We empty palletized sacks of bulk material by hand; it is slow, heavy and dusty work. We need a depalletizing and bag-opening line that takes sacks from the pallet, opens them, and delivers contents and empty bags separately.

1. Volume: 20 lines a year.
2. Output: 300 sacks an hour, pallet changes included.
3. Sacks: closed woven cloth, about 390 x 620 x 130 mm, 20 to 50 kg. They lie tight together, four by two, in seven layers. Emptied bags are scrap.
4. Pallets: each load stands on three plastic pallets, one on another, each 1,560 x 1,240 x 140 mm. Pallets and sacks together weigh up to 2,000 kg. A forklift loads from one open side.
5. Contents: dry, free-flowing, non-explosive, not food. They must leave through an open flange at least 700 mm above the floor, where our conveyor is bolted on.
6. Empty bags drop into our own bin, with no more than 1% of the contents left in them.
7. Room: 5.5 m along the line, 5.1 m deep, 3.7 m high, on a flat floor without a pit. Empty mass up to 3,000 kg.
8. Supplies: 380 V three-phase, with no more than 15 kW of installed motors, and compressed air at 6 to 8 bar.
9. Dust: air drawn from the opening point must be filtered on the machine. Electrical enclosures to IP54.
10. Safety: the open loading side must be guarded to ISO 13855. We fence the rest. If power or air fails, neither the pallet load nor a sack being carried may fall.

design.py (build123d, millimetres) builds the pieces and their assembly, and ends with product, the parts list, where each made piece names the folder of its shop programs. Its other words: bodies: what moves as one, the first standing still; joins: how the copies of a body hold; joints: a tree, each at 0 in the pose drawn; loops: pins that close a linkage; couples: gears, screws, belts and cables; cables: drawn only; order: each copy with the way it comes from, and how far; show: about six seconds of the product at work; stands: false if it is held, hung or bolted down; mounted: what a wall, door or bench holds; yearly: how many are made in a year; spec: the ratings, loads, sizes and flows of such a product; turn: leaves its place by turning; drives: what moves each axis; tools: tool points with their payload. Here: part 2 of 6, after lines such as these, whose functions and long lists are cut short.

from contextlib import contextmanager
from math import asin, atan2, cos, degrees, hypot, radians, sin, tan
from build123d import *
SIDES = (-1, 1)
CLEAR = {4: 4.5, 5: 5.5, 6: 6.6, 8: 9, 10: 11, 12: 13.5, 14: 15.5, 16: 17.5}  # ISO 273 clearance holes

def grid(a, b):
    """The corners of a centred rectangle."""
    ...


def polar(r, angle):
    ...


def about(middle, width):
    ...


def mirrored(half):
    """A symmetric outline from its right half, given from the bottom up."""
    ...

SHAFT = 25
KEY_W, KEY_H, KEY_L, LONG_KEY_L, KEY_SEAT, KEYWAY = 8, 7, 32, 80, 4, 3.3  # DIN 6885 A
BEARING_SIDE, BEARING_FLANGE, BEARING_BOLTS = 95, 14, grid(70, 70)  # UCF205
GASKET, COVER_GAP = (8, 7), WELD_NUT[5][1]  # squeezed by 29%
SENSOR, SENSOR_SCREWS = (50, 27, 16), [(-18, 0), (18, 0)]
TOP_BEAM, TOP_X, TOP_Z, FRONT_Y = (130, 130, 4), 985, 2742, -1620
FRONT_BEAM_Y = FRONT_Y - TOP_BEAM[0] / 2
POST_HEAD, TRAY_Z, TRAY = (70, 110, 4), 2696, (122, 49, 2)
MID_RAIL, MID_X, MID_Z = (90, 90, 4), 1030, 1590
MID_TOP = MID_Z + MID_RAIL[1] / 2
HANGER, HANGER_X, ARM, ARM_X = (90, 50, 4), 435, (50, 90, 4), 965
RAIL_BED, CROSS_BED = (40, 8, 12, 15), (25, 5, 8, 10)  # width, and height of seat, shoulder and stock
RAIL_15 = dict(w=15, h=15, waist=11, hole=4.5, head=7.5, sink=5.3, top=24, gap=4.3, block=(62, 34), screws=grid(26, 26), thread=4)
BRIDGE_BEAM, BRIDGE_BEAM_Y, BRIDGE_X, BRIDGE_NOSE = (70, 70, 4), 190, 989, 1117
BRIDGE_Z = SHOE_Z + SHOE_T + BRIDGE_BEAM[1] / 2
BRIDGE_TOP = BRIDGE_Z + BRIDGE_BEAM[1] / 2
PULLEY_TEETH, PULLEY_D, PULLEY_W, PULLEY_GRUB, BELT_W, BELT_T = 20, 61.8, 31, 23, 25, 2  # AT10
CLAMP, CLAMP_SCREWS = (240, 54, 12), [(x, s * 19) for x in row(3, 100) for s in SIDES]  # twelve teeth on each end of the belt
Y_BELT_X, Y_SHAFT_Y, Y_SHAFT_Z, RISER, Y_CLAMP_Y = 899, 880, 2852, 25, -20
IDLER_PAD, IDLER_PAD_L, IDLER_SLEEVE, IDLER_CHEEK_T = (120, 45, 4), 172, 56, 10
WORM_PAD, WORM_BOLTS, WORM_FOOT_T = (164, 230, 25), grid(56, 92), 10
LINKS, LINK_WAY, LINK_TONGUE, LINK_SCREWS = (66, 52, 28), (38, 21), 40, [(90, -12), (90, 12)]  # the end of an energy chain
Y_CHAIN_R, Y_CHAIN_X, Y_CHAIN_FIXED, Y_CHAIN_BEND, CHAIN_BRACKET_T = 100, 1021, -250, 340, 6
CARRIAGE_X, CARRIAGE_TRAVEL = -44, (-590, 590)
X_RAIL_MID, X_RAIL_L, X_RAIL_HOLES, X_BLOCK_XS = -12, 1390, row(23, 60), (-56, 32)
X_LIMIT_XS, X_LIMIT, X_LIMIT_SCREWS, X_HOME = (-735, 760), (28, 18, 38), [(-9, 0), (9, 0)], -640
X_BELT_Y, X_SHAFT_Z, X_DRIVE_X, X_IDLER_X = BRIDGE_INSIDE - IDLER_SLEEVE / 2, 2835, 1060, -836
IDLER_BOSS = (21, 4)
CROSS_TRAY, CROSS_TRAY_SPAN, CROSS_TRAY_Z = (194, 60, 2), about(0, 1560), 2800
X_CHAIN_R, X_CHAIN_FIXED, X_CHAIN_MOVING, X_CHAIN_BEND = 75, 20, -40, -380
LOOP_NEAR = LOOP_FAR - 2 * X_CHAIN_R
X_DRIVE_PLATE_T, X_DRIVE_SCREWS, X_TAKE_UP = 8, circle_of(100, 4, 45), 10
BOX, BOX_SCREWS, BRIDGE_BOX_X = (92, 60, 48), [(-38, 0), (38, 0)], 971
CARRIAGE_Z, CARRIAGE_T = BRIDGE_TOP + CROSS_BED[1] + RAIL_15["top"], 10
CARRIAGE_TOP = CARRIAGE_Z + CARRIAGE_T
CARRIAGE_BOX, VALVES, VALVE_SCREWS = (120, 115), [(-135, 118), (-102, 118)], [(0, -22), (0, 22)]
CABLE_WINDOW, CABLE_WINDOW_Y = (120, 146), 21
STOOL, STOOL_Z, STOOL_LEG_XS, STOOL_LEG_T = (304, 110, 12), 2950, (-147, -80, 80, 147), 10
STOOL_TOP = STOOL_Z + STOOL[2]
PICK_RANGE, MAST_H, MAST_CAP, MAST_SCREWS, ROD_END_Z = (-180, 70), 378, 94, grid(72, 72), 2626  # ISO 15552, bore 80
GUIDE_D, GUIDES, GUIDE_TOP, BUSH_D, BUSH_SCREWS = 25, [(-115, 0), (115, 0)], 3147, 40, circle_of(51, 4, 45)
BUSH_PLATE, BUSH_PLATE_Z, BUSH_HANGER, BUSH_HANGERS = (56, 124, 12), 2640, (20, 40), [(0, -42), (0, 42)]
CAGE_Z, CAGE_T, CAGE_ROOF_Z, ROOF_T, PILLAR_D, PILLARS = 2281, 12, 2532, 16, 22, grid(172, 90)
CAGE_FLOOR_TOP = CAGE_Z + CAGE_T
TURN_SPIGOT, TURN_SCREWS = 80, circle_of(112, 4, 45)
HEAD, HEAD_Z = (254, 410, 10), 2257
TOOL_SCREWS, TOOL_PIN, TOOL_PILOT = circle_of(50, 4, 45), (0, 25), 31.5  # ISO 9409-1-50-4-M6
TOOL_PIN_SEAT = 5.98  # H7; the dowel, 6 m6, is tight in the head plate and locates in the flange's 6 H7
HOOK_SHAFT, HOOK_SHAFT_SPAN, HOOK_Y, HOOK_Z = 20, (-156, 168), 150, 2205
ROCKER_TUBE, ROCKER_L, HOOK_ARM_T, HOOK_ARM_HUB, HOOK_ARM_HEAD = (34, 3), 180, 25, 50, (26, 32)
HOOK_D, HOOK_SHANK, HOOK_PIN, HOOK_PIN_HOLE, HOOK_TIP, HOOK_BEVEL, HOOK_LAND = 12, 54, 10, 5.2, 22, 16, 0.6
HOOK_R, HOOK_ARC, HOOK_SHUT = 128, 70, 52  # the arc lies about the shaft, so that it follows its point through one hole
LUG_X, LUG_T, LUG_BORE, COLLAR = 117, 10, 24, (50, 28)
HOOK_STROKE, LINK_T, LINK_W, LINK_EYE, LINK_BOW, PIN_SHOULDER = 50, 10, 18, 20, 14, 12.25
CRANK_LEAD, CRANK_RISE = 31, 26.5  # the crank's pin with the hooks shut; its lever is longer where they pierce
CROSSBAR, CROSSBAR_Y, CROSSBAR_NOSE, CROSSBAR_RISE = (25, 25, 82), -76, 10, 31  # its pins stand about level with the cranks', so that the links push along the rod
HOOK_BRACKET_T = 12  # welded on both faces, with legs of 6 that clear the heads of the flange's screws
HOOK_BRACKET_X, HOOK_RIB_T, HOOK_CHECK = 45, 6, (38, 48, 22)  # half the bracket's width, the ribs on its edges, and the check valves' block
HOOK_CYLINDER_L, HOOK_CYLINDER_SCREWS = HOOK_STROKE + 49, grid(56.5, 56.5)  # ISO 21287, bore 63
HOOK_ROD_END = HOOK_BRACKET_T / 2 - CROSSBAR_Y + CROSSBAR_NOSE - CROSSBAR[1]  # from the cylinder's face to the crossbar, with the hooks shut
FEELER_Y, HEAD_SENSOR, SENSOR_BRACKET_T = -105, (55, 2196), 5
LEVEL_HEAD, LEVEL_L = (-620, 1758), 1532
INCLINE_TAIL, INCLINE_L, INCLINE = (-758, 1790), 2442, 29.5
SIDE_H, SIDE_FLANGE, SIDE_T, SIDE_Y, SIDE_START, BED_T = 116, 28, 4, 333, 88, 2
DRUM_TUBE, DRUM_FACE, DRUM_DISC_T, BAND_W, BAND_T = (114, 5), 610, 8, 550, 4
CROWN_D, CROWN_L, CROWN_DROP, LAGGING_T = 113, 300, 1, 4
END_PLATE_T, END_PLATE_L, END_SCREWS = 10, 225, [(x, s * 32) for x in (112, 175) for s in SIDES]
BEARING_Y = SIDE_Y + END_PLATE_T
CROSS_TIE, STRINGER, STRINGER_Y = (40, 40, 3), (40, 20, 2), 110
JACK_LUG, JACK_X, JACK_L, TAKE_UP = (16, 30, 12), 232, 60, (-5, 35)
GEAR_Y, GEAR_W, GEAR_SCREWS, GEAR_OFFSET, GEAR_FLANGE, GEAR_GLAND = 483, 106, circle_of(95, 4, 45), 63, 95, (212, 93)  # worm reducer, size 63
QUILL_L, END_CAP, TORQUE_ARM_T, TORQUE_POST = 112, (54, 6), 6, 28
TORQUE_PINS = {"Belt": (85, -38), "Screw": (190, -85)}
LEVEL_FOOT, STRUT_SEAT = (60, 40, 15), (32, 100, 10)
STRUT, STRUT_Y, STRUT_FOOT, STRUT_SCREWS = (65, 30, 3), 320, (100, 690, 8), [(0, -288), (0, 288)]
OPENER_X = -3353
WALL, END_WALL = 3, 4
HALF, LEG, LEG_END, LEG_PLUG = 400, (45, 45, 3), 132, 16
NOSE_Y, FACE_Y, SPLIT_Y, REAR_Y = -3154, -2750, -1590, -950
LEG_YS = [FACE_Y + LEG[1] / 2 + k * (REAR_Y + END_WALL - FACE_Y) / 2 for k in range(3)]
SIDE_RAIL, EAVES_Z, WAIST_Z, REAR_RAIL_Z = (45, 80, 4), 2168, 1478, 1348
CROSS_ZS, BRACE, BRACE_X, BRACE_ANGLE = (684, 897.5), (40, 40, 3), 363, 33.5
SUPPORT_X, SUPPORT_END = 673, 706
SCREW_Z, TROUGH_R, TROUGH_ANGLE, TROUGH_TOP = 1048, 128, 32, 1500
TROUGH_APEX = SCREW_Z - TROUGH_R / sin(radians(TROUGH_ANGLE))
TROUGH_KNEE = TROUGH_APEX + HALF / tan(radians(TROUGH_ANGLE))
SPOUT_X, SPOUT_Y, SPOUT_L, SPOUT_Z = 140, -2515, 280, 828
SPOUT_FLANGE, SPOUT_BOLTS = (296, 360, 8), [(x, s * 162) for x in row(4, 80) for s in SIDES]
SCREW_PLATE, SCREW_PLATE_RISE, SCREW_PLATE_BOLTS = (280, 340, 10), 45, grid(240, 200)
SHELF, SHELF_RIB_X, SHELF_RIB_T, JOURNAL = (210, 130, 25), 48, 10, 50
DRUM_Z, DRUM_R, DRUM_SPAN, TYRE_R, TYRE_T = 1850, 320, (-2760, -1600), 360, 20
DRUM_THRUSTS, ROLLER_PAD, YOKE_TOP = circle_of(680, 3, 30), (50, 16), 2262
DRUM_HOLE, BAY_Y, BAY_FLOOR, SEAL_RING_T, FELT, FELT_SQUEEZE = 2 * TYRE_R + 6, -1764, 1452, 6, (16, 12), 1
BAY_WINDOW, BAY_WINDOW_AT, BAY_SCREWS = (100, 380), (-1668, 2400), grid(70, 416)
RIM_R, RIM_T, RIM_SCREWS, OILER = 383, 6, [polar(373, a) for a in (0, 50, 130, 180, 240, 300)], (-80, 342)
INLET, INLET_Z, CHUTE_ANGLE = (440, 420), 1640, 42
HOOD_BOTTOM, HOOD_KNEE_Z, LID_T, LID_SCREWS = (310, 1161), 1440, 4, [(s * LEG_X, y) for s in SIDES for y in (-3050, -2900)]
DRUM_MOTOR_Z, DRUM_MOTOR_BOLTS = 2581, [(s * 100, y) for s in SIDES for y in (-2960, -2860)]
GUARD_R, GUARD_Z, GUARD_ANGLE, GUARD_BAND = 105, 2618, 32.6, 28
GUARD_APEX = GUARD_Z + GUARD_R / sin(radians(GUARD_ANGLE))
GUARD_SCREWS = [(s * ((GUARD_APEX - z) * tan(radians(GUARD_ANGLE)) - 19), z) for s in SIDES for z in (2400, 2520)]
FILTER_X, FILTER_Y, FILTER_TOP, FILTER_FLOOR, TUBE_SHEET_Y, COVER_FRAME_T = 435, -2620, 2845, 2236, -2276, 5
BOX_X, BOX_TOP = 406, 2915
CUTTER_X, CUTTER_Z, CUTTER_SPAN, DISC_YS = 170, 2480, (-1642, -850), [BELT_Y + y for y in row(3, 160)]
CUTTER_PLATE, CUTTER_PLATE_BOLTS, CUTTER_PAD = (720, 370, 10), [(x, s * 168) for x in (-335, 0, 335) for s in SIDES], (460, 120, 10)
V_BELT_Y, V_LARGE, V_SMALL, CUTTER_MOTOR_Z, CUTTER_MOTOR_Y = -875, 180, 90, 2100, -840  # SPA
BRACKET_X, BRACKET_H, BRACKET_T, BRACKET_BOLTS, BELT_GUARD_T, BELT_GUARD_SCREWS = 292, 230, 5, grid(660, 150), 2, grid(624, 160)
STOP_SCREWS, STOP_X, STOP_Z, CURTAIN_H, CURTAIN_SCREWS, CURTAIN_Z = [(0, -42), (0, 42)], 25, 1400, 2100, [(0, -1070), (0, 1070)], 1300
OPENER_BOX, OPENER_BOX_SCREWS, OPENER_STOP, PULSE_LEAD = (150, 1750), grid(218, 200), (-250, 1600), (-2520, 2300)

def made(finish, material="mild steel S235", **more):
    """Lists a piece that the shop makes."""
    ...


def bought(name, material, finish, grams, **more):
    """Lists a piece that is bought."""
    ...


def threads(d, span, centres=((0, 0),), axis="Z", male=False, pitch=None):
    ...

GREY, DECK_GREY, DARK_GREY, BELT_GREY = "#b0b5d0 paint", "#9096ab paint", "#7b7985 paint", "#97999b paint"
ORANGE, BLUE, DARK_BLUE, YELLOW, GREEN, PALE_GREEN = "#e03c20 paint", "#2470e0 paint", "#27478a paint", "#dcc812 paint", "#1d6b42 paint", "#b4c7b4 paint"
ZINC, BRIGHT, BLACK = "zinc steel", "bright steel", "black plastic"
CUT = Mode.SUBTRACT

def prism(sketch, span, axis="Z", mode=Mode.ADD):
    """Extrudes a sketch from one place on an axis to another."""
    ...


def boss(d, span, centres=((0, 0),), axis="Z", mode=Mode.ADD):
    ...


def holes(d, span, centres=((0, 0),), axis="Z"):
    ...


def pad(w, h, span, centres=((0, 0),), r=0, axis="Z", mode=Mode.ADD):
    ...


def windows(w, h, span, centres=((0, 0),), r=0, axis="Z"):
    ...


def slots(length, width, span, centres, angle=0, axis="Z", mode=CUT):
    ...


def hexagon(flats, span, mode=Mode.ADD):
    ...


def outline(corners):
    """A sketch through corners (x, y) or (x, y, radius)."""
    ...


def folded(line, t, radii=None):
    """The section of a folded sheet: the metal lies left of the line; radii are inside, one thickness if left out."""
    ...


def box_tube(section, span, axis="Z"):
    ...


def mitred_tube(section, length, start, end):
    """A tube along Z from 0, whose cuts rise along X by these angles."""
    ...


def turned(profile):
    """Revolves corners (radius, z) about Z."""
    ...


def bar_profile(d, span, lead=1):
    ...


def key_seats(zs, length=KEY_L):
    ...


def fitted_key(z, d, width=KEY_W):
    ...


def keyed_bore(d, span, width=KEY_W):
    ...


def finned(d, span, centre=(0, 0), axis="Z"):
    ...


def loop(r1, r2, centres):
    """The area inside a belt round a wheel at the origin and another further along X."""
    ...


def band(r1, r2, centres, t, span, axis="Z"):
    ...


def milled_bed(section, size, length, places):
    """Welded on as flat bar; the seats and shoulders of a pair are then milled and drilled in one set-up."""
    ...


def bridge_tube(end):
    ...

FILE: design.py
@made(ORANGE)
def make_front_bridge_beam():
    with BuildPart() as beam:
        bridge_tube(BRIDGE_NOSE)
        holes(4, (0, BRIDGE_BEAM[1]), [(BRIDGE_BOX_X + x, y) for x, y in BOX_SCREWS] + [(x + dx, y) for x in X_LIMIT_XS for dx, y in X_LIMIT_SCREWS])
        holes(4, (0, BRIDGE_BEAM[0]), [(X_HOME + x, 15) for x, _ in SENSOR_SCREWS], "Y")
    return beam.part


@made(ORANGE)
def make_rear_bridge_beam():
    with BuildPart() as beam:
        bridge_tube(BRIDGE_X)
        holes(IDLER_BOSS[0] + 0.2, about(0, BRIDGE_BEAM[0]), [(X_IDLER_X, X_SHAFT_Z - BRIDGE_Z)], "Y")
    return beam.part


@made(ORANGE)
def make_cross_bed():
    return milled_bed(CROSS_BED, RAIL_15, X_RAIL_L, X_RAIL_HOLES)


@made(ORANGE)
def make_idler_boss():
    d, wall = IDLER_BOSS
    with BuildPart() as sleeve:
        boss(d, about(0, BRIDGE_BEAM[0]))
        holes(d - 2 * wall, about(0, BRIDGE_BEAM[0]))
    return sleeve.part


@made(ORANGE)
def make_cross_tray():
    w, h, t = CROSS_TRAY
    with BuildPart() as tray:
        prism(folded([(0, h), (0, 0), (w, 0), (w, h)], t), CROSS_TRAY_SPAN, "X")
        holes(CLEAR[6], (w - t, w), [(X_CHAIN_FIXED + x, t + LINKS[1] / 2 + z) for x, z in LINK_SCREWS], "Y")
    return tray.part


def chain_end():  # the end bracket and two links; the links between the two ends are not drawn
    length, w, h = LINKS
    with BuildPart() as end:
        pad(w, h, (0, length), [(0, h / 2)], 3, "X")
        pad(length + LINK_TONGUE, w - 8, (0, LINK_FLOOR), [((length + LINK_TONGUE) / 2, 0)])
        windows(*LINK_WAY, (0, length), [(0, h / 2)], axis="X")
        holes(CLEAR[6], (0, LINK_FLOOR), LINK_SCREWS)
    return end.part


LINK_FLOOR = (LINKS[2] - LINK_WAY[1]) / 2


@bought("energy chain 21 x 38, bend radius 100, pitch 33: end bracket with 22 links", "PA6-GF30", "light grey plastic", 420)
def make_bridge_energy_chain():  # two of these clip together
    return chain_end()


@bought("energy chain 21 x 38, bend radius 75, pitch 33: end bracket with 16 links", "PA6-GF30", "light grey plastic", 310)
def make_carriage_energy_chain():  # two of these clip together, and slide on their side in the tray
    return chain_end()


Y_CHAIN_LOW = TRAY_Z + TRAY[2] + LINKS[2] / 2
Y_CHAIN_HIGH, X_CHAIN_Z = Y_CHAIN_LOW + 2 * Y_CHAIN_R, CROSS_TRAY_Z + CROSS_TRAY[2] + LINKS[1] / 2
X_DRIVER_Y = LOOP_NEAR - LINKS[2] / 2 - CHAIN_BRACKET_T


@made(ORANGE)
def make_bridge_chain_driver():
    top, foot = Y_CHAIN_HIGH - LINKS[2] / 2, BRIDGE_X - 14 - Y_CHAIN_X
    with BuildPart() as angle:
        prism(folded([(LINKS[1] / 2, top), (foot, top), (foot, BRIDGE_TOP)], CHAIN_BRACKET_T), about(0, LINK_TONGUE), "Y")
        holes(6, (top - CHAIN_BRACKET_T, top), [(across, 0) for _, across in LINK_SCREWS])
    return angle.part


@made(GREY)
def make_carriage_chain_driver():
    with BuildPart() as flat:
        pad(LINK_TONGUE, CHAIN_BRACKET_T, (X_CHAIN_Z - CARRIAGE_TOP, LINKS[1] / 2 - 4), [(LINK_SCREWS[0][0], -CHAIN_BRACKET_T / 2)], axis="Y")
        holes(6, (-CHAIN_BRACKET_T, 0), LINK_SCREWS)
    return flat.part


@made(ORANGE)
def make_drive_plate():
    with BuildPart() as plate:
        prism(outline([(-125, -32), (-70, -32), (-50, -46), (54, -46, 6), (54, 46, 6), (-50, 46), (-70, 20), (-125, 20)]), (0, X_DRIVE_PLATE_T))
        slots(70.4 + X_TAKE_UP, 70.4, (0, X_DRIVE_PLATE_T), [(0, 0)])  # the gearmotor slides to tension the belt
        slots(CLEAR[6] + X_TAKE_UP, CLEAR[6], (0, X_DRIVE_PLATE_T), X_DRIVE_SCREWS)
    return plate.part


@made(GREY)
def make_belt_anchor():
    with BuildPart() as block:
        pad(*CLAMP[:2], (0, RISER))
        holes(6, (0, RISER), CLAMP_SCREWS)
    return block.part


@bought("toothed clamp plate for AT10 belt, 25 wide", "aluminium", "aluminium", 120)
def make_belt_clamp():
    with BuildPart() as clamp:
        pad(*CLAMP[:2], (0, CLAMP[2]), r=3)
        windows(CLAMP[0], BELT_W + 0.4, (0, BELT_T + 0.1))  # teeth
        holes(CLEAR[6], (0, CLAMP[2]), CLAMP_SCREWS)
    return clamp.part


def toothed_belt(centres):
    with BuildPart() as belt:
        band(PULLEY_D / 2, PULLEY_D / 2, centres, BELT_T, about(0, BELT_W))  # the ends meet under the clamp
    return belt.part


@bought("timing belt AT10, 25 wide, steel cords, open, 5330 long", "TPU", "#e6e8ee plastic", 840, flexible=True)
def make_bridge_belt():
    return toothed_belt(Y_SHAFT_Y - FRONT_BEAM_Y)


@bought("timing belt AT10, 25 wide, steel cords, open, 3990 long", "TPU", "#e6e8ee plastic", 630, flexible=True)
def make_carriage_belt():
    return toothed_belt(X_DRIVE_X - X_IDLER_X)


def toothed_rim():
    with BuildSketch() as teeth:
        Circle(PULLEY_D / 2)
        with PolarLocations(PULLEY_D / 2, PULLEY_TEETH, 9):
            Rectangle(5, 5.4, mode=CUT)
    prism(teeth.sketch, about(0, PULLEY_W - 4))
    for s in SIDES:
        boss(PULLEY_D + 6, about(s * (PULLEY_W / 2 - 1), 2))


def timing_pulley(bore, key):
    with BuildPart() as pulley:
        toothed_rim()
        boss(44, (0, 30))
        keyed_bore(bore, (-PULLEY_W, 30), key)
        holes(6, (0, 22), [(0, PULLEY_GRUB)], "Y")
    return pulley.part


@bought("timing pulley AT10, 20 teeth, 25 mm belt, bore 25, keyway", "aluminium", "aluminium", 240, threads=threads(6, (22, 12.5), [(0, PULLEY_GRUB)], "Y"))
def make_bridge_pulley():
    return timing_pulley(SHAFT, KEY_W)


@bought("timing pulley AT10, 20 teeth, 25 mm belt, bore 20, keyway", "aluminium", "aluminium", 260, threads=threads(6, (22, 10), [(0, PULLEY_GRUB)], "Y"))
def make_carriage_pulley():
    return timing_pulley(20, 6)


IDLER = "idler pulley AT10, 20 teeth, on two sealed ball bearings 6004 and a sleeve"


@bought(IDLER, "aluminium", "aluminium", 280)
def make_idler_pulley():
    with BuildPart() as pulley:
        toothed_rim()
        holes(22.1, about(0, PULLEY_W))
        holes(36.1, about(0, 24.1))
    return pulley.part


@bought(IDLER, "bearing steel", BRIGHT, 170)
def make_idler_bearing():
    with BuildPart() as sleeve:
        boss(22, about(0, IDLER_SLEEVE))
        boss(36, about(0, 24))
        holes(12.2, about(0, IDLER_SLEEVE))
    return sleeve.part


TORQUE_SHAFT_SPAN, TORQUE_SHAFT_KEYS = about(0, 2 * Y_BELT_X + 36), (6 - Y_BELT_X, 0, Y_BELT_X - 6)


@made(BRIGHT, "steel C45")
def make_torque_shaft():
    with BuildPart() as shaft:
        turned(bar_profile(SHAFT, TORQUE_SHAFT_SPAN))
        key_seats(TORQUE_SHAFT_KEYS)
    return shaft.part


def quill(length, wheel):
    """The hollow output shaft of a worm reducer, with its wheel."""
    with BuildPart() as shaft:
        boss(45, about(0, length))
        boss(wheel, about(0, 30))
        keyed_bore(SHAFT, about(0, length))
    return shaft.part


def quill_room(length, wheel):
    holes(45.1, about(0, length))
    holes(wheel + 1, about(0, 30.1))


Y_DRIVE = "AC servo gearmotor 750 W with absolute encoder, spring brake 3.2 N m, 24 V, and hollow-shaft worm reducer size 50, 10:1; output 20.5 N m at 300 rpm"


@bought(Y_DRIVE, "aluminium", "#1c5fd0 paint", 6200)
def make_bridge_gearmotor():
    foot = TOP_Z + WORM_PAD[2] - Y_SHAFT_Z
    with BuildPart() as case:
        pad(110, 84, (foot, foot + WORM_FOOT_T), r=5, axis="Y")
        prism(outline([(-32, foot), (32, foot), (32, -42), (76, -42, 8), (76, 80), (14, 80), (14, 50), (-48, 50, 20), (-48, -42, 8), (-32, -42)]), about(0, 38))
        boss(76, about(0, 84))
        pad(80, 80, (50, 80), [(50, 0)], 8, "Y")  # motor flange
        pad(78, 78, (80, 186), [(50, 0)], 12, "Y")  # servo motor
        boss(64, (186, 206), [(50, 0)], "Y")  # encoder
        boss(20, (80, 104), [(130, 0), (170, 0)], "X")  # power and encoder sockets
        quill_room(84, 68)
        holes(CLEAR[8], (foot, foot + WORM_FOOT_T), [p[::-1] for p in WORM_BOLTS], "Y")
    return case.part


@bought(Y_DRIVE, "steel C45", BRIGHT, 1100)
def make_bridge_gearmotor_output():
    return quill(88, 68)


X_DRIVE = "AC servo gearmotor 750 W with absolute encoder, spring brake 3.2 N m, 24 V, and planetary reducer 10:1; output 22.8 N m at 300 rpm"


@bought(X_DRIVE, "aluminium", "#a8795a paint", 5600, threads=threads(6, (0, -12), X_DRIVE_SCREWS))
def make_carriage_gearmotor():
    with BuildPart() as case:
        boss(70, (0, 4))
        pad(86, 86, (-12, 0), r=6)
        boss(78, (-70, 0))
        pad(80, 80, (-200, -70), r=10)
        boss(64, (-222, -200))  # encoder
        boss(20, (-54, 0), [(0, -140), (0, -180)], "X")  # power and encoder sockets
        holes(20.1, (-20, 4))
        holes(50.1, (-50.05, -19.95))
        holes(6, (-12, 0), X_DRIVE_SCREWS)
    return case.part


@bought(X_DRIVE, "alloy steel 42CrMo4", BRIGHT, 620)
def make_carriage_gearmotor_output():
    with BuildPart() as shaft:
        boss(50, (-50, -20))  # planet carrier
        turned(bar_profile(20, (-30, 58)))
        fitted_key(34, 20, 6)
    return shaft.part


def junction_box():
    w, d, h = BOX
    with BuildPart() as box:
        pad(w, d, (0, h - 10), r=5)
        pad(w - 2, d - 2, (0, h), r=5)  # lid
        holes(CLEAR[4], (0, h), BOX_SCREWS)
        holes(10, (8, h), BOX_SCREWS)
    return box.part


@bought("distribution box 92 x 60 x 48 with keyed M12 and M17 sockets, IP65, orange", "PC", "#f0a070 plastic", 220)
def make_bridge_junction_box():
    return junction_box()


@bought("distribution box 92 x 60 x 48 with keyed M12 and M17 sockets, IP65, grey", "PC", "#8f8ba0 plastic", 220)
def make_carriage_junction_box():
    return junction_box()


# ---------------------------------------------------------------- Carriage and mast
@made(GREY)
def make_carriage_plate():
    through, flag = (0, CARRIAGE_T), X_LIMIT[1] / 2 + 3 - BRIDGE_BEAM_Y
    left, right = (x - end - s * 3 for s, x, end in zip(SIDES, X_LIMIT_XS, CARRIAGE_TRAVEL))  # these corners trip the limit switches
    with BuildPart() as plate:
        prism(outline([(-83, -213), (60, -213), (60, flag), (right, flag), (right, 178), (75, 178), (75, X_DRIVER_Y), (-83, X_DRIVER_Y),
                       (-83, 178), (-157, 178), (-157, -60), (left, -90), (left, flag), (-83, flag)]), through)
        windows(*CABLE_WINDOW, through, [(0, CABLE_WINDOW_Y)], 10)
        windows(200, 70, through, [(10, -112)], 15)
        holes(BUSH_D + 0.4, through, GUIDES)
        holes(CLEAR[4] + 0.3, through, [(bx + x, s * BRIDGE_BEAM_Y + y) for bx in X_BLOCK_XS for s in SIDES for x, y in RAIL_15["screws"]])
        holes(4, through, [(CARRIAGE_BOX[0], CARRIAGE_BOX[1] + y) for y, _ in BOX_SCREWS])
        holes(4, through, [(vx + x, vy + y) for vx, vy in VALVES for x, y in VALVE_SCREWS])
    return plate.part


@made("#8f8ba0 paint")
def make_stool_leg():
    with BuildPart() as leg:
        pad(STOOL[1] - 10, STOOL_Z - CARRIAGE_TOP, about(0, STOOL_LEG_T))
    return leg.part


@made(GREY)
def make_stool_top():
    through = (0, STOOL[2])
    with BuildPart() as top:
        pad(*STOOL[:2], through, r=6)
        holes(45.4, through)
        holes(CLEAR[10], through, MAST_SCREWS)
        holes(BUSH_D + 0.4, through, GUIDES)
        holes(5, through, [(gx + x, y) for gx, _ in GUIDES for x, y in BUSH_SCREWS])
    return top.part


@made(GREY, "structural steel S355")
def make_bush_hanger():  # carries a lower bush, and meets a buffer
    with BuildPart() as bar:
        pad(*BUSH_HANGER, (0, CARRIAGE_Z - BUSH_PLATE_Z - BUSH_PLATE[2]))
        holes(10, (0, 25))
    return bar.part


@made(ZINC)
def make_bush_plate():  # is tightened with the rod through both bushes
    through = (0, BUSH_PLATE[2])
    with BuildPart() as plate:
        pad(*BUSH_PLATE[:2], through, r=6)
        holes(BUSH_D + 0.4, through)
        holes(5, through, BUSH_SCREWS)
        holes(CLEAR[10] + 1, through, BUSH_HANGERS)
    return plate.part


@bought("linear ball bush 25 x 40 x 112, long, square flange, with scrapers, 1560 N", "bearing steel", "ground steel", 600)
def make_guide_bush():
    with BuildPart() as bush:
        pad(48, 48, (0, 8), r=5)
        turned(bar_profile(BUSH_D, (-104, 4)))
        holes(GUIDE_D + 0.04, (-104, 8))
        holes(CLEAR[5], (0, 8), BUSH_SCREWS)
    return bush.part


MAST = "air cylinder ISO 15552, 80 x 250, rod extended by 220, cushioned, two reed switches, pilot check valves, 2720 N pull at 6 bar"
MAST_BORE, MAST_ROOM, MAST_ROD, MAST_THREAD = 80, about(MAST_H / 2, 288), 25, (20, 40)
MAST_PISTON = [end - stroke for end, stroke in zip(MAST_ROOM, PICK_RANGE)]
REED_X, REED_ZS = 22, about(MAST_H / 2, PICK_RANGE[1] - PICK_RANGE[0])


@bought(MAST, "aluminium", "#a9abc2 paint", 3300, threads=threads(10, (0, 18), MAST_SCREWS))
def make_pick_cylinder_barrel():
    with BuildPart() as barrel:
        for span in ((0, 32), (MAST_H - 34, MAST_H)):
            pad(MAST_CAP, MAST_CAP, span, r=8)
        boss(86, (0, MAST_H))
        boss(17, (0, MAST_H), MAST_SCREWS)  # tie rod lobes
        boss(45, (-34, 0))
        pad(8, 30, (0, MAST_CAP / 2), [(REED_X, z) for z in REED_ZS], axis="Y")  # reed switches
        holes(MAST_BORE, MAST_ROOM)
        holes(MAST_ROD + 0.1, (-34, MAST_ROOM[0]))
        holes(10, (0, 18), MAST_SCREWS)
        holes(15, (-MAST_CAP / 2, 10 - MAST_CAP / 2), [(-8, 16), (-8, MAST_H - 16)], "Y")  # cushioning screws
    return barrel.part


@bought(MAST, "steel C45", "chrome", 2550, threads=threads(MAST_THREAD[0], (ROD_END_Z - STOOL_TOP, ROD_END_Z - STOOL_TOP - MAST_THREAD[1]), male=True, pitch=1.5))
def make_pick_cylinder_rod():
    end = ROD_END_Z - STOOL_TOP
    with BuildPart() as rod:
        boss(MAST_BORE - 0.1, MAST_PISTON)
        boss(MAST_ROD, (end, MAST_PISTON[0]))
        boss(MAST_THREAD[0], (end - MAST_THREAD[1], end))
    return rod.part


JOINT_L = ROD_END_Z - CAGE_ROOF_Z


@bought("floating joint M20 x 1.5 with lock nuts", "steel C45", "blackened steel", 640,
        threads=threads(MAST_THREAD[0], (JOINT_L, JOINT_L - MAST_THREAD[1] - 3), pitch=1.5) + threads(MAST_THREAD[0], (ROOF_T, 0), male=True, pitch=1.5))
def make_floating_joint():
    d, depth = MAST_THREAD
    with BuildPart() as joint:
        turned([(0, 0), (d / 2, 0), (d / 2, 38), (22, 50), (22, JOINT_L), (0, JOINT_L)])
        hexagon(36, (ROOF_T, ROOF_T + 10))
        holes(d, (JOINT_L - depth - 3, JOINT_L))
    return joint.part


@bought("pneumatic solenoid valve 5/3, exhausted centre, G1/4, 24 V DC, two coils, with flow controls", "aluminium", "#8f8ba0 paint", 320)
def make_solenoid_valve():
    with BuildPart() as valve:
        pad(26, 60, (0, 32))
        pad(22, 100, (3, 30), r=3)  # coils
        holes(CLEAR[4], (0, 32), VALVE_SCREWS)
    return valve.part


@made("chrome", "hardened shaft steel")
def make_guide_rod():
    with BuildPart() as rod:
        turned(bar_profile(GUIDE_D, (0, GUIDE_TOP - CAGE_FLOOR_TOP)))
        holes(10, (0, 25))
    return rod.part


@made(ZINC, "free-cutting steel 11SMnPb30")
def make_cage_pillar():
    length = CAGE_ROOF_Z - CAGE_FLOOR_TOP
    with BuildPart() as pillar:
        turned(bar_profile(PILLAR_D, (0, length)))
        holes(10, (0, 25))
        holes(10, (length - 25, length))
    return pillar.part


@made(ZINC)
def make_cage_roof():
    with BuildPart() as roof:
        pad(202, 124, (0, ROOF_T), r=12)
        holes(MAST_THREAD[0], (0, ROOF_T))
        holes(CLEAR[10], (0, ROOF_T), PILLARS)
    return roof.part


@made(ZINC)
def make_cage_floor():
    with BuildPart() as floor:
        prism(outline(mirrored([(100, -66), (131, -20), (131, 20), (100, 66)])), (0, CAGE_T))
        holes(TURN_SPIGOT + 0.4, (0, CAGE_T))
        holes(6, (0, CAGE_T), TURN_SCREWS)
        holes(CLEAR[10], (0, CAGE_T), PILLARS + GUIDES)
    return floor.part


TURN_DRIVE = "AC servo gearmotor 400 W with absolute encoder and flange planetary reducer 50:1 on taper roller bearings; output 60 N m at 60 rpm"
TOOL_FACE = HEAD_Z + HEAD[2] - CAGE_FLOOR_TOP


@bought(TURN_DRIVE, "steel C45", "#a0a3a3 paint", 3300)
def make_turn_reducer():
    with BuildPart() as case:
        turned([(35.05, -10), (TURN_SPIGOT / 2, -10), (TURN_SPIGOT / 2, 0), (62, 0), (62, 8), (50, 8), (50, 50),
                (45, 50), (45, 86), (34, 92), (0, 92), (0, 30.05), (42, 30.05), (42, 9.95), (35.05, 9.95)])
        pad(70, 70, (90, 135), r=8)  # motor adapter
        holes(CLEAR[6], (0, 8), TURN_SCREWS)
    return case.part


@bought(TURN_DRIVE, "aluminium", "#94765a paint", 1400)
def make_turn_servo_motor():
    with BuildPart() as motor:
        pad(70, 70, (135, 235), r=8)
        boss(22, (0, 48), [(0, 218)], "Y")  # hybrid socket
        boss(22, (0, 46), [(0, 218)], "X")  # cap of the encoder's battery
    return motor.part


@bought(TURN_DRIVE, "alloy steel 42CrMo4", "blackened steel", 1300, threads=threads(6, (TOOL_FACE, TOOL_FACE + 12), TOOL_SCREWS))
def make_tool_flange():
    with BuildPart() as flange:
        boss(70, (TOOL_FACE, 10))
        boss(83.9, (10, 30))  # planet carrier
        holes(TOOL_PILOT, (TOOL_FACE, TOOL_FACE + 6))
        holes(6, (TOOL_FACE, TOOL_FACE + 12), [*TOOL_SCREWS, TOOL_PIN])
    return flange.part


@bought("ISO2338 6x16", "steel C45", BRIGHT, 4)
def make_dowel_pin():
    with BuildPart() as pin:
        turned(bar_profile(6, (0, 16), 0.5))
    return pin.part


# ---------------------------------------------------------------- Hook head
HOOK_DROP, HOOK_X = HEAD_Z - HOOK_Z, (ROCKER_L + HOOK_ARM_T) / 2


@made(PALE_GREEN)
def make_head_plate():
    through = (0, HEAD[2])
    with BuildPart() as plate:
        pad(*HEAD[:2], through, r=4)
        windows(2 * (LUG_X - HOOK_X), 100, through, grid(2 * HOOK_X, HEAD[1]), 3)  # the hooks' arms swing up through these
        windows(46, 200, through, [(s * 82, 0) for s in SIDES], 20)
        holes(CLEAR[6], through, TOOL_SCREWS)
        holes(TOOL_PIN_SEAT, through, [TOOL_PIN])
        holes(10, through, [(0, FEELER_Y)])
    return plate.part


@made(PALE_GREEN)
def make_shaft_lug():
    with BuildPart() as lug:
        prism(outline([(-26, -26, 24), (26, -26, 24), (26, HOOK_DROP), (-26, HOOK_DROP)]), (0, LUG_T))
        holes(LUG_BORE, (0, LUG_T))
    return lug.part


@bought("flanged sintered bronze bush 20 x 24 x 12", "sintered bronze", "bronze", 18)
def make_hook_bush():
    with BuildPart() as bush:
        boss(LUG_BORE + 0.05, (0, LUG_T))  # s7 in H7
        boss(30, (-1.5, 0))
        holes(HOOK_SHAFT + 0.08, (-1.5, LUG_T))
    return bush.part


@made(PALE_GREEN)
def make_cylinder_bracket():
    through = about(0, HOOK_BRACKET_T)
    with BuildPart() as bracket:
        prism(outline([(-HOOK_BRACKET_X, -40, 6), (HOOK_BRACKET_X, -40, 6), (HOOK_BRACKET_X, HOOK_DROP), (-HOOK_BRACKET_X, HOOK_DROP)]), through)
        holes(22, through)
        holes(CLEAR[8], through, HOOK_CYLINDER_SCREWS)
    return bracket.part


@made(PALE_GREEN)
def make_bracket_rib():  # stands beside the cylinder, with room for a weld on both sides
    with BuildPart() as rib:
        prism(outline([(-12, -34), (14, -34), (70, 40), (70, HOOK_DROP), (-30, HOOK_DROP), (-30, 40)]), about(0, HOOK_RIB_T))
    return rib.part


@made("#8b9a84 paint")
def make_sensor_bracket():
    x, z = HEAD_SENSOR[0], HEAD_SENSOR[1] - HEAD_Z
    with BuildPart() as bracket:
        prism(outline([(-22, 0), (-22, z - 13, 6), (x + 27, z - 13, 4), (x + 27, z + 13, 4), (22, z + 13, 4), (22, 0)]), (0, SENSOR_BRACKET_T))
        holes(4, (0, SENSOR_BRACKET_T), [(x + dx, z) for dx, _ in SENSOR_SCREWS])
    return bracket.part


HOOK_CYLINDER = "compact air cylinder 63 x 50, rod extended by 9, inside thread M10, reed switches, twin pilot check valve on its ports, 1870 N push and 1750 N pull at 6 bar"


@bought(HOOK_CYLINDER, "aluminium", "aluminium", 1090, threads=threads(8, (0, -16), HOOK_CYLINDER_SCREWS))
def make_hook_cylinder_body():
    with BuildPart() as body:
        pad(75.5, 75.5, (-HOOK_CYLINDER_L, 0), r=8)
        pad(*HOOK_CHECK[:2], (-HOOK_CYLINDER_L - HOOK_CHECK[2], -HOOK_CYLINDER_L), [(-17, 13.5)], 3)  # pilot check valves
        holes(63, (-HOOK_STROKE - 30, -15))
        holes(16.1, (-15, 0))
        holes(8, (-16, 0), HOOK_CYLINDER_SCREWS)
    return body.part


@bought(HOOK_CYLINDER, "stainless steel", "stainless steel", 130, threads=threads(10, (HOOK_ROD_END, HOOK_ROD_END - 16)))
def make_hook_cylinder_rod():
    with BuildPart() as rod:
        boss(62.9, (-30, -15))
        boss(16, (-15, HOOK_ROD_END))
        holes(10, (HOOK_ROD_END - 16, HOOK_ROD_END))
    return rod.part


@made(ZINC)
def make_crossbar():
    width, depth, height = CROSSBAR
    through = (-CROSSBAR_NOSE, depth - CROSSBAR_NOSE)
    with BuildPart() as bar:
        pad(width, height, through, axis="Y")
        holes(10.5, through, axis="Y")
        holes(8, about(0, width), [(0, s * CROSSBAR_RISE) for s in SIDES], "X")
    return bar.part


def link_way(s):
    """From the crossbar's pin to the crank's, at the front or the rear."""
    return Vector(0, s * HOOK_Y - CRANK_LEAD - CROSSBAR_Y, s * (CROSSBAR_RISE - CRANK_RISE))


def link(reach, bow=0):
    """A link whose eyes lie reach apart; a bowed one leaves that much room beside the line through them."""
    through, eyes, (near, far) = (0, LINK_T), [(0, 0), (reach, 0)], about(reach / 2, reach - LINK_W)
    with BuildPart() as bar:
        if bow:
            prism(folded([(near, 0), (near, bow), (far, bow), (far, 0)], LINK_W, [8, 8]), through)
        else:
            pad(reach, LINK_W, through, [(reach / 2, 0)])
        boss(LINK_EYE, through, eyes)
        holes(10, through, eyes)
    return bar.part


@made(ZINC, "structural steel S355")
def make_front_link():
    return link(link_way(-1).length)


@made(ZINC, "structural steel S355")
def make_rear_link():
    return link(link_way(1).length, LINK_BOW)  # passes under the cylinder


@bought("shoulder screw ISO 7379 10 x 12, M8, thread lock", "alloy steel 42CrMo4", "blackened steel", 20, threads=threads(8, (0, -10), male=True))
def make_link_pin():
    with BuildPart() as pin:
        boss(8, (-10, 0))
        boss(9.95, (0, PIN_SHOULDER))
        boss(16, (PIN_SHOULDER, PIN_SHOULDER + 7))
        hexagon(5, (PIN_SHOULDER + 3, PIN_SHOULDER + 7), CUT)
    return pin.part

@made("#8b9a84 paint")
def make_rocker_tube():
    d, wall = ROCKER_TUBE
    with BuildPart() as tube:
        boss(d, about(0, ROCKER_L))
        holes(d - 2 * wall, about(0, ROCKER_L))
    return tube.part


@made("#8b9a84 paint")
def make_crank():
    throw = hypot(CRANK_LEAD, CRANK_RISE)
    with BuildPart() as crank:
        prism(loop(27, LINK_EYE / 2, throw), (0, LINK_T))
        holes(ROCKER_TUBE[0] + 0.3, (0, LINK_T))
        holes(8, (0, LINK_T), [(throw, 0)])
    return crank.part


@made(PALE_GREEN)
def make_hook_arm():
    through, (near, far), face = about(0, HOOK_ARM_T), about(HOOK_R, HOOK_ARM_HEAD[0]), HOOK_SHANK - HOOK_ARM_HEAD[1]
    with BuildPart() as arm:
        prism(outline([(0, -18), (near, face), (far, face, 3), (far, HOOK_SHANK, 3), (near, HOOK_SHANK), (0, 14)]), through)
        boss(HOOK_ARM_HUB, through)
        holes(HOOK_SHAFT, through)
        holes(6, (-HOOK_ARM_HUB, 0), axis="Y")
        holes(HOOK_D + 0.1, (0, HOOK_SHANK), [(HOOK_R, 0)], "Y")
        holes(5, through, [(HOOK_R, HOOK_SHANK - HOOK_PIN)])  # the screw passes through the hook's shank
    return arm.part


@made(BRIGHT, "steel C45")
def make_hook_shaft():
    with BuildPart() as shaft:
        turned(bar_profile(HOOK_SHAFT, HOOK_SHAFT_SPAN))
    return shaft.part


@made(ZINC, "free-cutting steel 11SMnPb30")
def make_shaft_collar():
    (d, length), r = COLLAR, HOOK_SHAFT / 2
    with BuildPart() as collar:
        turned([(r + 0.5, 0), *bar_profile(d, (0, length), 2)[1:-1], (r + 0.5, length), (r, length - 0.5), (r, 0.5)])
        holes(6, (0, d), [(0, length / 2)], "Y")
    return collar.part


HOOK_KNEE, HOOK_RISE = HOOK_R * tan(radians(HOOK_ARC / 2)), HOOK_ARC - 90
HOOK_POINT = tuple(Vector(0, -HOOK_SHANK - HOOK_KNEE) + polar(HOOK_KNEE + HOOK_TIP, HOOK_RISE))[:2]


@made("stainless steel", "stainless steel 420")
def make_hook():
    r = HOOK_D / 2
    with BuildPart() as hook:
        with BuildLine(Plane.XZ):
            FilletPolyline((0, 0), (0, -HOOK_SHANK - HOOK_KNEE), HOOK_POINT, radius=HOOK_R)
        with BuildSketch():
            Circle(r)
        sweep()
        holes(HOOK_PIN_HOLE, about(0, HOOK_D), [(0, -HOOK_PIN)], "Y")
        run, edge = HOOK_TIP, HOOK_LAND / 2
        rise = run * tan(radians(HOOK_BEVEL))
        bevel = outline([(run, edge - rise), (run, edge + rise), (-run, edge + rise)])
        for k in range(4):  # ground point
            extrude(Pos(HOOK_POINT[0], 0, HOOK_POINT[1]) * Rot(0, -HOOK_RISE, 0) * Rot(90 * k, 0, 0) * bevel, amount=HOOK_D, both=True, mode=CUT)
    return hook.part


@bought("spring rod feeler switch M10, 24 V, 50 mm overtravel", "stainless steel", "stainless steel", 180, threads=threads(10, (0, HEAD[2]), male=True))
def make_feeler_switch():
    with BuildPart() as feeler:
        turned([(0, -152), (18, -152), (18, -149), (7, -138), (4, -110), (4, -75), (10, -75), (10, 0), (5, 0), (5, HEAD[2]), (0, HEAD[2])])
    return feeler.part


@bought("photoelectric sensor 24 V with taught range 30 to 300, lens in its narrow side, PNP, M8 plug", "ABS", BLACK, 40)
def make_head_sensor():
    w, h, t = SENSOR
    with BuildPart() as sensor:
        pad(w, h, (0, t), r=3)
        holes(12, (-h / 2, 1 - h / 2), [(0, t / 2)], "Y")  # the lens looks down at the sack
        holes(CLEAR[4], (0, t), SENSOR_SCREWS)
    return sensor.part


# ---------------------------------------------------------------- Conveyors
def conveyor_side(length):
    h = SIDE_H / 2
    with BuildPart() as side:
        prism(folded([(-SIDE_FLANGE, -h), (0, -h), (0, h), (-SIDE_FLANGE, h)], SIDE_T), (SIDE_START, length - SIDE_START), "X")
        holes(CLEAR[8] + 1, (-SIDE_T, 0), END_SCREWS + [(length - x, z) for x, z in END_SCREWS], "Y")
    return side.part


def slider_bed(length):
    with BuildPart() as bed:
        pad(length - 140, 2 * SIDE_Y - 20, (0, BED_T), r=4)
    return bed.part


@made(BELT_GREY)
def make_level_side():
    return conveyor_side(LEVEL_L)


@made(BELT_GREY)
def make_incline_side():
    return conveyor_side(INCLINE_L)


@made(BELT_GREY)
def make_level_bed():
    return slider_bed(LEVEL_L)


@made(BELT_GREY)
def make_incline_bed():
    return slider_bed(INCLINE_L)


@made(BELT_GREY)
def make_cross_tie():
    with BuildPart() as tie:
        box_tube(CROSS_TIE, about(0, 2 * (SIDE_Y - SIDE_T)), "Y")
    return tie.part


@made(BELT_GREY)
def make_bed_stringer():  # carries the level bed where the sacks land
    with BuildPart() as tube:
        box_tube(STRINGER, about(0, LEVEL_L - 160), "X")
    return tube.part


@made("#a6a8aa paint")
def make_bearing_plate():
    through, h = (0, END_PLATE_T), SIDE_H / 2 - 2
    with BuildPart() as plate:
        prism(outline([(-52, -73, 20), (67, -73), (67, -h), (END_PLATE_L, -h, 6), (END_PLATE_L, h, 6), (67, h), (67, 73), (-52, 73, 20)]), through)
        holes(40, through)
        holes(10, through, BEARING_BOLTS)
        slots(TAKE_UP[1] - TAKE_UP[0] + CLEAR[8], CLEAR[8], through, [(x + sum(TAKE_UP) / 2, y) for x, y in END_SCREWS])
    return plate.part


@made(BELT_GREY)
def make_tapped_plate():
    with BuildPart() as plate:
        pad(95, 94, (0, END_PLATE_T), [((END_SCREWS[0][0] + END_SCREWS[-1][0]) / 2, 0)], 5)
        holes(8, (0, END_PLATE_T), END_SCREWS)
    return plate.part


@made(BELT_GREY)
def make_jack_lug():
    w, h, t = JACK_LUG
    with BuildPart() as lug:
        pad(w, h, (0, t), [(w / 2, 0)])
        holes(8, (0, t), [(7, 0)])
    return lug.part


CROWN = [(CROWN_D / 2 - drop, z) for z, drop in mirrored([(-DRUM_FACE / 2, CROWN_DROP), (-CROWN_L / 2, 0)])]


@made(BELT_GREY)
def make_roller_tube():  # the crown keeps the belt in the middle
    bore = DRUM_TUBE[0] / 2 - DRUM_TUBE[1]
    with BuildPart() as tube:
        turned([*CROWN, (bore, DRUM_FACE / 2), (bore, -DRUM_FACE / 2)])
    return tube.part


@bought("rubber lagging sheet with bonding layer, 610 x 368 x 4", "rubber", "black rubber", 1050)
def make_roller_lagging():
    with BuildPart() as sleeve:
        turned([*CROWN, *[(r + LAGGING_T, z) for r, z in CROWN[::-1]]])
    return sleeve.part


@made(BELT_GREY)
def make_roller_disc():
    with BuildPart() as disc:
        boss(DRUM_TUBE[0] - 2 * DRUM_TUBE[1] - 0.3, about(0, DRUM_DISC_T))
        holes(SHAFT + 0.3, about(0, DRUM_DISC_T))
        holes(9, about(0, DRUM_DISC_T), [(35, 0)])  # vent
    return disc.part


TAIL_SHAFT_SPAN = about(0, 2 * BEARING_Y + 76)
HEAD_SHAFT_SPAN = (TAIL_SHAFT_SPAN[0], GEAR_Y + QUILL_L / 2)


@made(BRIGHT, "structural steel S355")
def make_tail_shaft():
    with BuildPart() as shaft:
        turned(bar_profile(SHAFT, TAIL_SHAFT_SPAN))
    return shaft.part


@made(BRIGHT, "structural steel S355")
def make_head_shaft():
    with BuildPart() as shaft:
        turned(bar_profile(SHAFT, HEAD_SHAFT_SPAN))
        key_seats([GEAR_Y], LONG_KEY_L)
        holes(10, (HEAD_SHAFT_SPAN[1] - 25, HEAD_SHAFT_SPAN[1]))
    return shaft.part


def end_cap(bolt):
    with BuildPart() as cap:
        boss(END_CAP[0], (0, END_CAP[1]))
        holes(CLEAR[bolt], (0, END_CAP[1]))
    return cap.part


@made("blackened steel")
def make_shaft_end_cap():
    return end_cap(10)


def worm_case():
    with BuildPart() as case:
        pad(144, 174, about(0, GEAR_W - 12), [(0, 15)], 8)
        for s in SIDES:  # cast pockets round the side covers
            windows(44, 44, (s * (GEAR_W / 2 - 14), s * GEAR_W / 2), [(x, y + 15) for x, y in grid(86, 116)], 6)
        boss(112, about(0, GEAR_W))
        boss(76, (0, GEAR_FLANGE), [(GEAR_OFFSET, 0)], "X")
        holes(9, about(0, GEAR_W), [(x, y + 15) for x, y in grid(100, 130)])
        for s in SIDES:
            holes(8, (s * GEAR_W / 2, s * (GEAR_W / 2 - 16)), GEAR_SCREWS)
            holes(65, (s * GEAR_W / 2, s * (GEAR_W / 2 - 2)))  # shaft seal
        quill_room(GEAR_W, 90)
    return case.part


def worm_motor():
    axis = (GEAR_OFFSET, 0)
    with BuildPart() as motor:
        boss(156, (245, 305), [axis], "X")  # fan cowl
        fillet(motor.edges().filter_by(GeomType.CIRCLE).sort_by(Axis.X)[-1], 16)
        boss(140, (GEAR_FLANGE, 110), [axis], "X")
        finned(156, (110, 245), axis, "X")
        pad(76, 76, (60, 108), [(150, GEAR_OFFSET)], 8)  # terminal box
        boss(22, (150, GEAR_GLAND[0]), [(GEAR_OFFSET + s * 20, GEAR_GLAND[1]) for s in SIDES], "X")  # glands
    return motor.part


BELT_DRIVE = "three-phase motor 380 V 0.75 kW, 1400 rpm, on a hollow-shaft worm reducer size 63, 25:1"
SCREW_DRIVE = "three-phase motor 380 V 1.5 kW, 1400 rpm, on a hollow-shaft worm reducer size 63, 20:1"
GEAR_THREADS = [t for s in SIDES for t in threads(8, (s * GEAR_W / 2, s * (GEAR_W / 2 - 16)), GEAR_SCREWS)]


@bought(BELT_DRIVE, "aluminium", "#c3c5c8 paint", 4400, threads=GEAR_THREADS)
def make_belt_reducer():
    return worm_case()


@bought(BELT_DRIVE, "aluminium", "#96928b paint", 9500)
def make_belt_motor():
    return worm_motor()


@bought(BELT_DRIVE, "steel C45", BRIGHT, 1800)
def make_belt_reducer_output():
    return quill(QUILL_L, 90)


def torque_arm(pin):
    through = (0, TORQUE_ARM_T)
    with BuildPart() as arm:
        prism(Rot(0, 0, degrees(atan2(*pin[::-1]))) * loop(61, 17, hypot(*pin)), through)
        holes(56, through)
        holes(CLEAR[8], through, GEAR_SCREWS)
        holes(CLEAR[10] + 1, through, [pin])
    return arm.part


@made(BELT_GREY)
def make_belt_torque_arm():
    return torque_arm(TORQUE_PINS["Belt"])


@made(BELT_GREY)
def make_screw_torque_arm():
    return torque_arm(TORQUE_PINS["Screw"])


TORQUE_POST_L = GEAR_Y - GEAR_W / 2 - TORQUE_ARM_T - BEARING_Y


@made(BELT_GREY, "structural steel S355")
def make_torque_post():
    with BuildPart() as post:
        turned(bar_profile(TORQUE_POST, (0, TORQUE_POST_L)))
        holes(10, (TORQUE_POST_L - 25, TORQUE_POST_L))
    return post.part


def conveyor_belt(centres):
    r = CROWN_D / 2 + LAGGING_T
    with BuildPart() as belt:
        band(r, r, centres, BAND_T, about(0, BAND_W), "Y")
    return belt.part


@bought("PVC conveyor belt 550 x 4, spliced endless, 3457 long", "rubber", "#e4e6ea plastic", 8700, flexible=True)
def make_level_belt():
    return conveyor_belt(LEVEL_L)


@bought("rough-top PVC conveyor belt 550 x 4 for sacks on slopes to 35 degrees, friction 0.8, spliced endless, 5277 long", "rubber", "#e4e6ea plastic", 12500, flexible=True)
def make_incline_belt():
    return conveyor_belt(INCLINE_L)


@made(BELT_GREY)
def make_level_foot():
    with BuildPart() as foot:
        pad(*LEVEL_FOOT[:2], (0, LEVEL_FOOT[2]))
        holes(10, (0, LEVEL_FOOT[2]))
    return foot.part


def strut_length(x, seat):
    """From the foot plate on a seat at that height to the underside of the incline."""
    slope = radians(INCLINE)
    return INCLINE_TAIL[1] + (INCLINE_TAIL[0] - x) * tan(slope) - SIDE_H / 2 / cos(slope) - seat - STRUT_FOOT[2]


HEAD_STRUT, TAIL_STRUT = (OPENER_X + SUPPORT_X, WAIST_Z + MID_RAIL[1] / 2 + STRUT_SEAT[2]), (-ARM_X, MID_TOP + STRUT_SEAT[2])


@made("#9ba1c4 paint")
def make_head_strut():
    with BuildPart() as strut:
        mitred_tube(STRUT, strut_length(*HEAD_STRUT), 0, -INCLINE)
    return strut.part


@made(GREY)
def make_tail_strut():
    with BuildPart() as strut:
        mitred_tube(STRUT, strut_length(*TAIL_STRUT), 0, -INCLINE)
    return strut.part


@made(GREY)
def make_strut_foot():
    with BuildPart() as foot:
        pad(STRUT_FOOT[0], STRUT_FOOT[1], (0, STRUT_FOOT[2]), [(12, 0)], 6)
        holes(CLEAR[8] + 1, (0, STRUT_FOOT[2]), STRUT_SCREWS)
    return foot.part


@made("#9ba1c4 paint")
def make_support_arm():
    with BuildPart() as arm:
        box_tube(MID_RAIL, (HALF + LEG[0] - SUPPORT_X, SUPPORT_END - SUPPORT_X), "X")
    return arm.part


@made(GREY)
def make_strut_seat():
    with BuildPart() as seat:
        pad(*STRUT_SEAT[:2], (0, STRUT_SEAT[2]), r=4)
        holes(8, (0, STRUT_SEAT[2]))
    return seat.part


# ---------------------------------------------------------------- Opener: stand and housing
@made(BLUE)
def make_leg():
    with BuildPart() as leg:
        box_tube(LEG, (0, EAVES_Z - SIDE_RAIL[1] - LEG_END - LEG_PLUG))
    return leg.part


@made(BLUE)
def make_leg_plug():
    with BuildPart() as plug:
        pad(*LEG[:2], (0, LEG_PLUG), r=2 * LEG[2])
        holes(16, (0, LEG_PLUG))
    return plug.part


@bought("levelling foot M16 x 150, base 60 with anchor lug, lock nut, 800 kg", "zinc steel", ZINC, 380, threads=threads(16, (LEG_END, 165), male=True))
def make_levelling_foot():  # reaches from the leg's end to the floor, where it is anchored
    with BuildPart() as foot:
        turned([(0, 0), (30, 0), (30, 5), (8, 14), (8, 165), (0, 165)])
        slots(90, 36, (0, 4), [(0, 25)], 90, mode=Mode.ADD)
        holes(CLEAR[12], (0, 4), [(0, 52)])  # M12 anchor
        hexagon(24, (LEG_END - 8, LEG_END))
    return foot.part


@made(BLUE, inside="black paint")
def make_eaves_rail():
    with BuildPart() as rail:
        box_tube(SIDE_RAIL, (0, LEG_YS[2] + LEG[1] / 2 - NOSE_Y), "Y")
        holes(CLEAR[8], (0, SIDE_RAIL[1]), [(0, y - NOSE_Y) for _, y in LID_SCREWS[:2]])
    return rail.part


@made(BLUE)
def make_tapped_bar():  # slides into the eaves rail and is tacked at its mouth
    with BuildPart() as bar:
        pad(25, 10, (20, 280), [(0, -5)], axis="Y")
        holes(8, (-10, 0), [(0, y - NOSE_Y) for _, y in LID_SCREWS[:2]])
    return bar.part


@bought("ribbed tube plug 80 x 45", "LDPE", BLACK, 20)
def make_tube_plug():
    w, h, wall = SIDE_RAIL
    with BuildPart() as plug:
        pad(w - 2 * wall + 0.08, h - 2 * wall + 0.08, (-15, 0), r=wall)
        pad(w - 2 * wall + 2, h - 2 * wall + 2, (0, 2), r=wall)
    return plug.part


@made(BLUE)
def make_waist_rail():
    with BuildPart() as rail:
        box_tube(SIDE_RAIL, about(0, LEG_YS[1] - LEG_YS[0] - LEG[1]), "Y")
    return rail.part


@made(BLUE)
def make_end_rail():
    with BuildPart() as rail:
        box_tube(SIDE_RAIL, (-HALF, HALF), "X")
    return rail.part


@made(BLUE)
def make_stand_rung():
    with BuildPart() as rung:
        box_tube(LEG, (-HALF, HALF), "X")
    return rung.part


BRACE_L = (CROSS_ZS[1] - CROSS_ZS[0] - LEG[1]) / sin(radians(BRACE_ANGLE))


@made(BLUE)
def make_stand_brace():
    with BuildPart() as brace:
        mitred_tube(BRACE, BRACE_L, BRACE_ANGLE - 90, BRACE_ANGLE - 90)
    return brace.part


TROUGH_LINE = [(-HALF, TROUGH_TOP), (-HALF, TROUGH_KNEE), (0, TROUGH_APEX), (HALF, TROUGH_KNEE), (HALF, TROUGH_TOP)]
SPOUT_TOP = TROUGH_APEX + (SPOUT_X - WALL) / tan(radians(TROUGH_ANGLE))


@made(BLUE)
def make_trough():
    with BuildPart() as trough:
        prism(folded(TROUGH_LINE, WALL, (WALL, TROUGH_R - WALL, WALL)), (FACE_Y, REAR_Y), "Y")
        prism(outline([(0, SCREW_Z), (-150, SCREW_Z - 180), (150, SCREW_Z - 180)]), about(SPOUT_Y, 200), "Y", CUT)  # outlet
    return trough.part


@made(BLUE)
def make_spout_flange():  # the next conveyor is bolted on from outside, M10
    through = (0, SPOUT_FLANGE[2])
    with BuildPart() as flange:
        pad(*SPOUT_FLANGE[:2], through, r=8)
        windows(2 * (SPOUT_X - WALL), SPOUT_L - 10, through)
        holes(CLEAR[10], through, SPOUT_BOLTS)
    return flange.part


@made(BLUE)
def make_spout_side():
    with BuildPart() as side:
        pad(WALL, SPOUT_L, (SPOUT_Z + SPOUT_FLANGE[2], SPOUT_TOP), [(SPOUT_X - WALL / 2, 0)])
    return side.part


@made(BLUE)
def make_spout_cheek():
    x, low = SPOUT_X - WALL, SPOUT_Z + SPOUT_FLANGE[2]
    with BuildPart() as cheek:
        prism(outline([(-x, low), (x, low), (x, SPOUT_TOP - 8), (x - 5, SPOUT_TOP - 8), (0, TROUGH_APEX, TROUGH_R), (5 - x, SPOUT_TOP - 8), (-x, SPOUT_TOP - 8)]), about(0, WALL))
    return cheek.part


@made(BLUE)
def make_side_wall():
    with BuildPart() as wall:
        pad(REAR_Y - FACE_Y, EAVES_Z - 20 - TROUGH_TOP, about(0, WALL))
    return wall.part


def on_drum(points):
    return [(x, DRUM_Z + z) for x, z in points]


@made(BLUE)
def make_front_wall():
    through = (0, END_WALL)
    with BuildPart() as wall:
        prism(outline([(0, TROUGH_APEX, TROUGH_R), *mirrored([(HALF, TROUGH_KNEE), (HALF, EAVES_Z)])]), through)
        holes(DRUM_HOLE, through, [(0, DRUM_Z)])  # the drum goes in here
        holes(CLEAR[6], through, on_drum(RIM_SCREWS))
        holes(JOURNAL + 2, through, [(0, SCREW_Z)])
    return wall.part


def guard_outline(inset):
    """The chain guard's shape, an inverted V with a round apex, drawn in by inset."""
    apex = GUARD_APEX - inset / sin(radians(GUARD_ANGLE))
    foot = (apex - EAVES_Z) * tan(radians(GUARD_ANGLE))
    return [(foot, EAVES_Z), (0, apex, GUARD_R - inset), (-foot, EAVES_Z)]


@made(DARK_BLUE)
def make_gable():
    through = (0, END_WALL)
    with BuildPart() as gable:
        prism(outline(guard_outline(4)), through)
        holes(DRUM_HOLE, through, [(0, DRUM_Z)])
        holes(150, through, [(0, DRUM_MOTOR_Z)])
        holes(CLEAR[6], through, GUARD_SCREWS)
    return gable.part


@made(YELLOW)
def make_guard_rim():
    with BuildPart() as rim:
        prism(outline(guard_outline(0)) - outline(guard_outline(GUARD_BAND)), (0, WALL))
        holes(CLEAR[6] + 0.4, (0, WALL), GUARD_SCREWS)
    return rim.part


@made(YELLOW)
def make_chain_guard():
    foot = guard_outline(0)[0][0] - 2 * tan(radians(GUARD_ANGLE))
    with BuildPart() as guard:
        prism(folded([(foot, EAVES_Z + 2), (0, GUARD_APEX), (-foot, EAVES_Z + 2)], WALL, [GUARD_R - WALL]), (FACE_Y - END_WALL, FILTER_Y - COVER_GAP - WALL - 1), "Y")
    return guard.part


def on_cutters(points):
    return [(s * CUTTER_X + x, z) for s in SIDES for x, z in points]


@made(BLUE)
def make_partition():
    through, roof = (0, END_WALL), FILTER_TOP - WALL
    with BuildPart() as wall:
        prism(outline(mirrored([(HALF - WALL, BAY_FLOOR), (HALF - WALL, EAVES_Z), (FILTER_X - WALL, EAVES_Z),
                                (FILTER_X - WALL, roof), (BOX_X + WALL, roof), (BOX_X + WALL, BOX_TOP)])), through)
        windows(*INLET, through, [(0, INLET_Z + INLET[1] / 2)], 2)
        holes(CLEAR[10], through, on_drum(DRUM_THRUSTS))
        windows(92, 92, through, on_cutters([(0, CUTTER_Z)]), 8)
    return wall.part


def bulkhead(depth):
    """A wall round the drum with a floor: it shuts chain, rollers and bearings into a dry bay, apart from the powder."""
    prism(folded([(0, EAVES_Z), (0, BAY_FLOOR), (depth, BAY_FLOOR)], WALL), about(0, 2 * (HALF - WALL)), "X")


@made(BLUE)
def make_front_bulkhead():
    with BuildPart() as wall:
        bulkhead(FILTER_Y + COVER_FRAME_T - FACE_Y)
        holes(DRUM_HOLE, (0, WALL), [(0, DRUM_Z)], "Y")
    return wall.part


@made(BLUE)
def make_rear_bulkhead():
    with BuildPart() as wall:
        bulkhead(SPLIT_Y - END_WALL - BAY_Y)
        pad(2 * (FILTER_X - WALL), WALL, (EAVES_Z, FILTER_TOP - WALL), [(0, WALL / 2)])
        holes(DRUM_HOLE, (0, WALL), [(0, DRUM_Z)], "Y")
    return wall.part


@made(BLUE)
def make_bay_cover():
    with BuildPart() as cover:
        pad(BAY_WINDOW[0] + 30, BAY_WINDOW[1] + 60, (0, WALL), r=10)
        holes(CLEAR[5] + 1, (0, WALL), BAY_SCREWS)
    return cover.part


REAR_NUTS = {
    8: [(x, middle + z) for middle, bolts in ((SCREW_Z, SCREW_PLATE_BOLTS), (CUTTER_Z, CUTTER_PLATE_BOLTS), (CUTTER_MOTOR_Z, BRACKET_BOLTS)) for x, z in bolts],
    5: [(a + x, b + z) for (a, b), screws in ((OPENER_STOP, STOP_SCREWS), (OPENER_BOX, OPENER_BOX_SCREWS)) for x, z in screws],
}
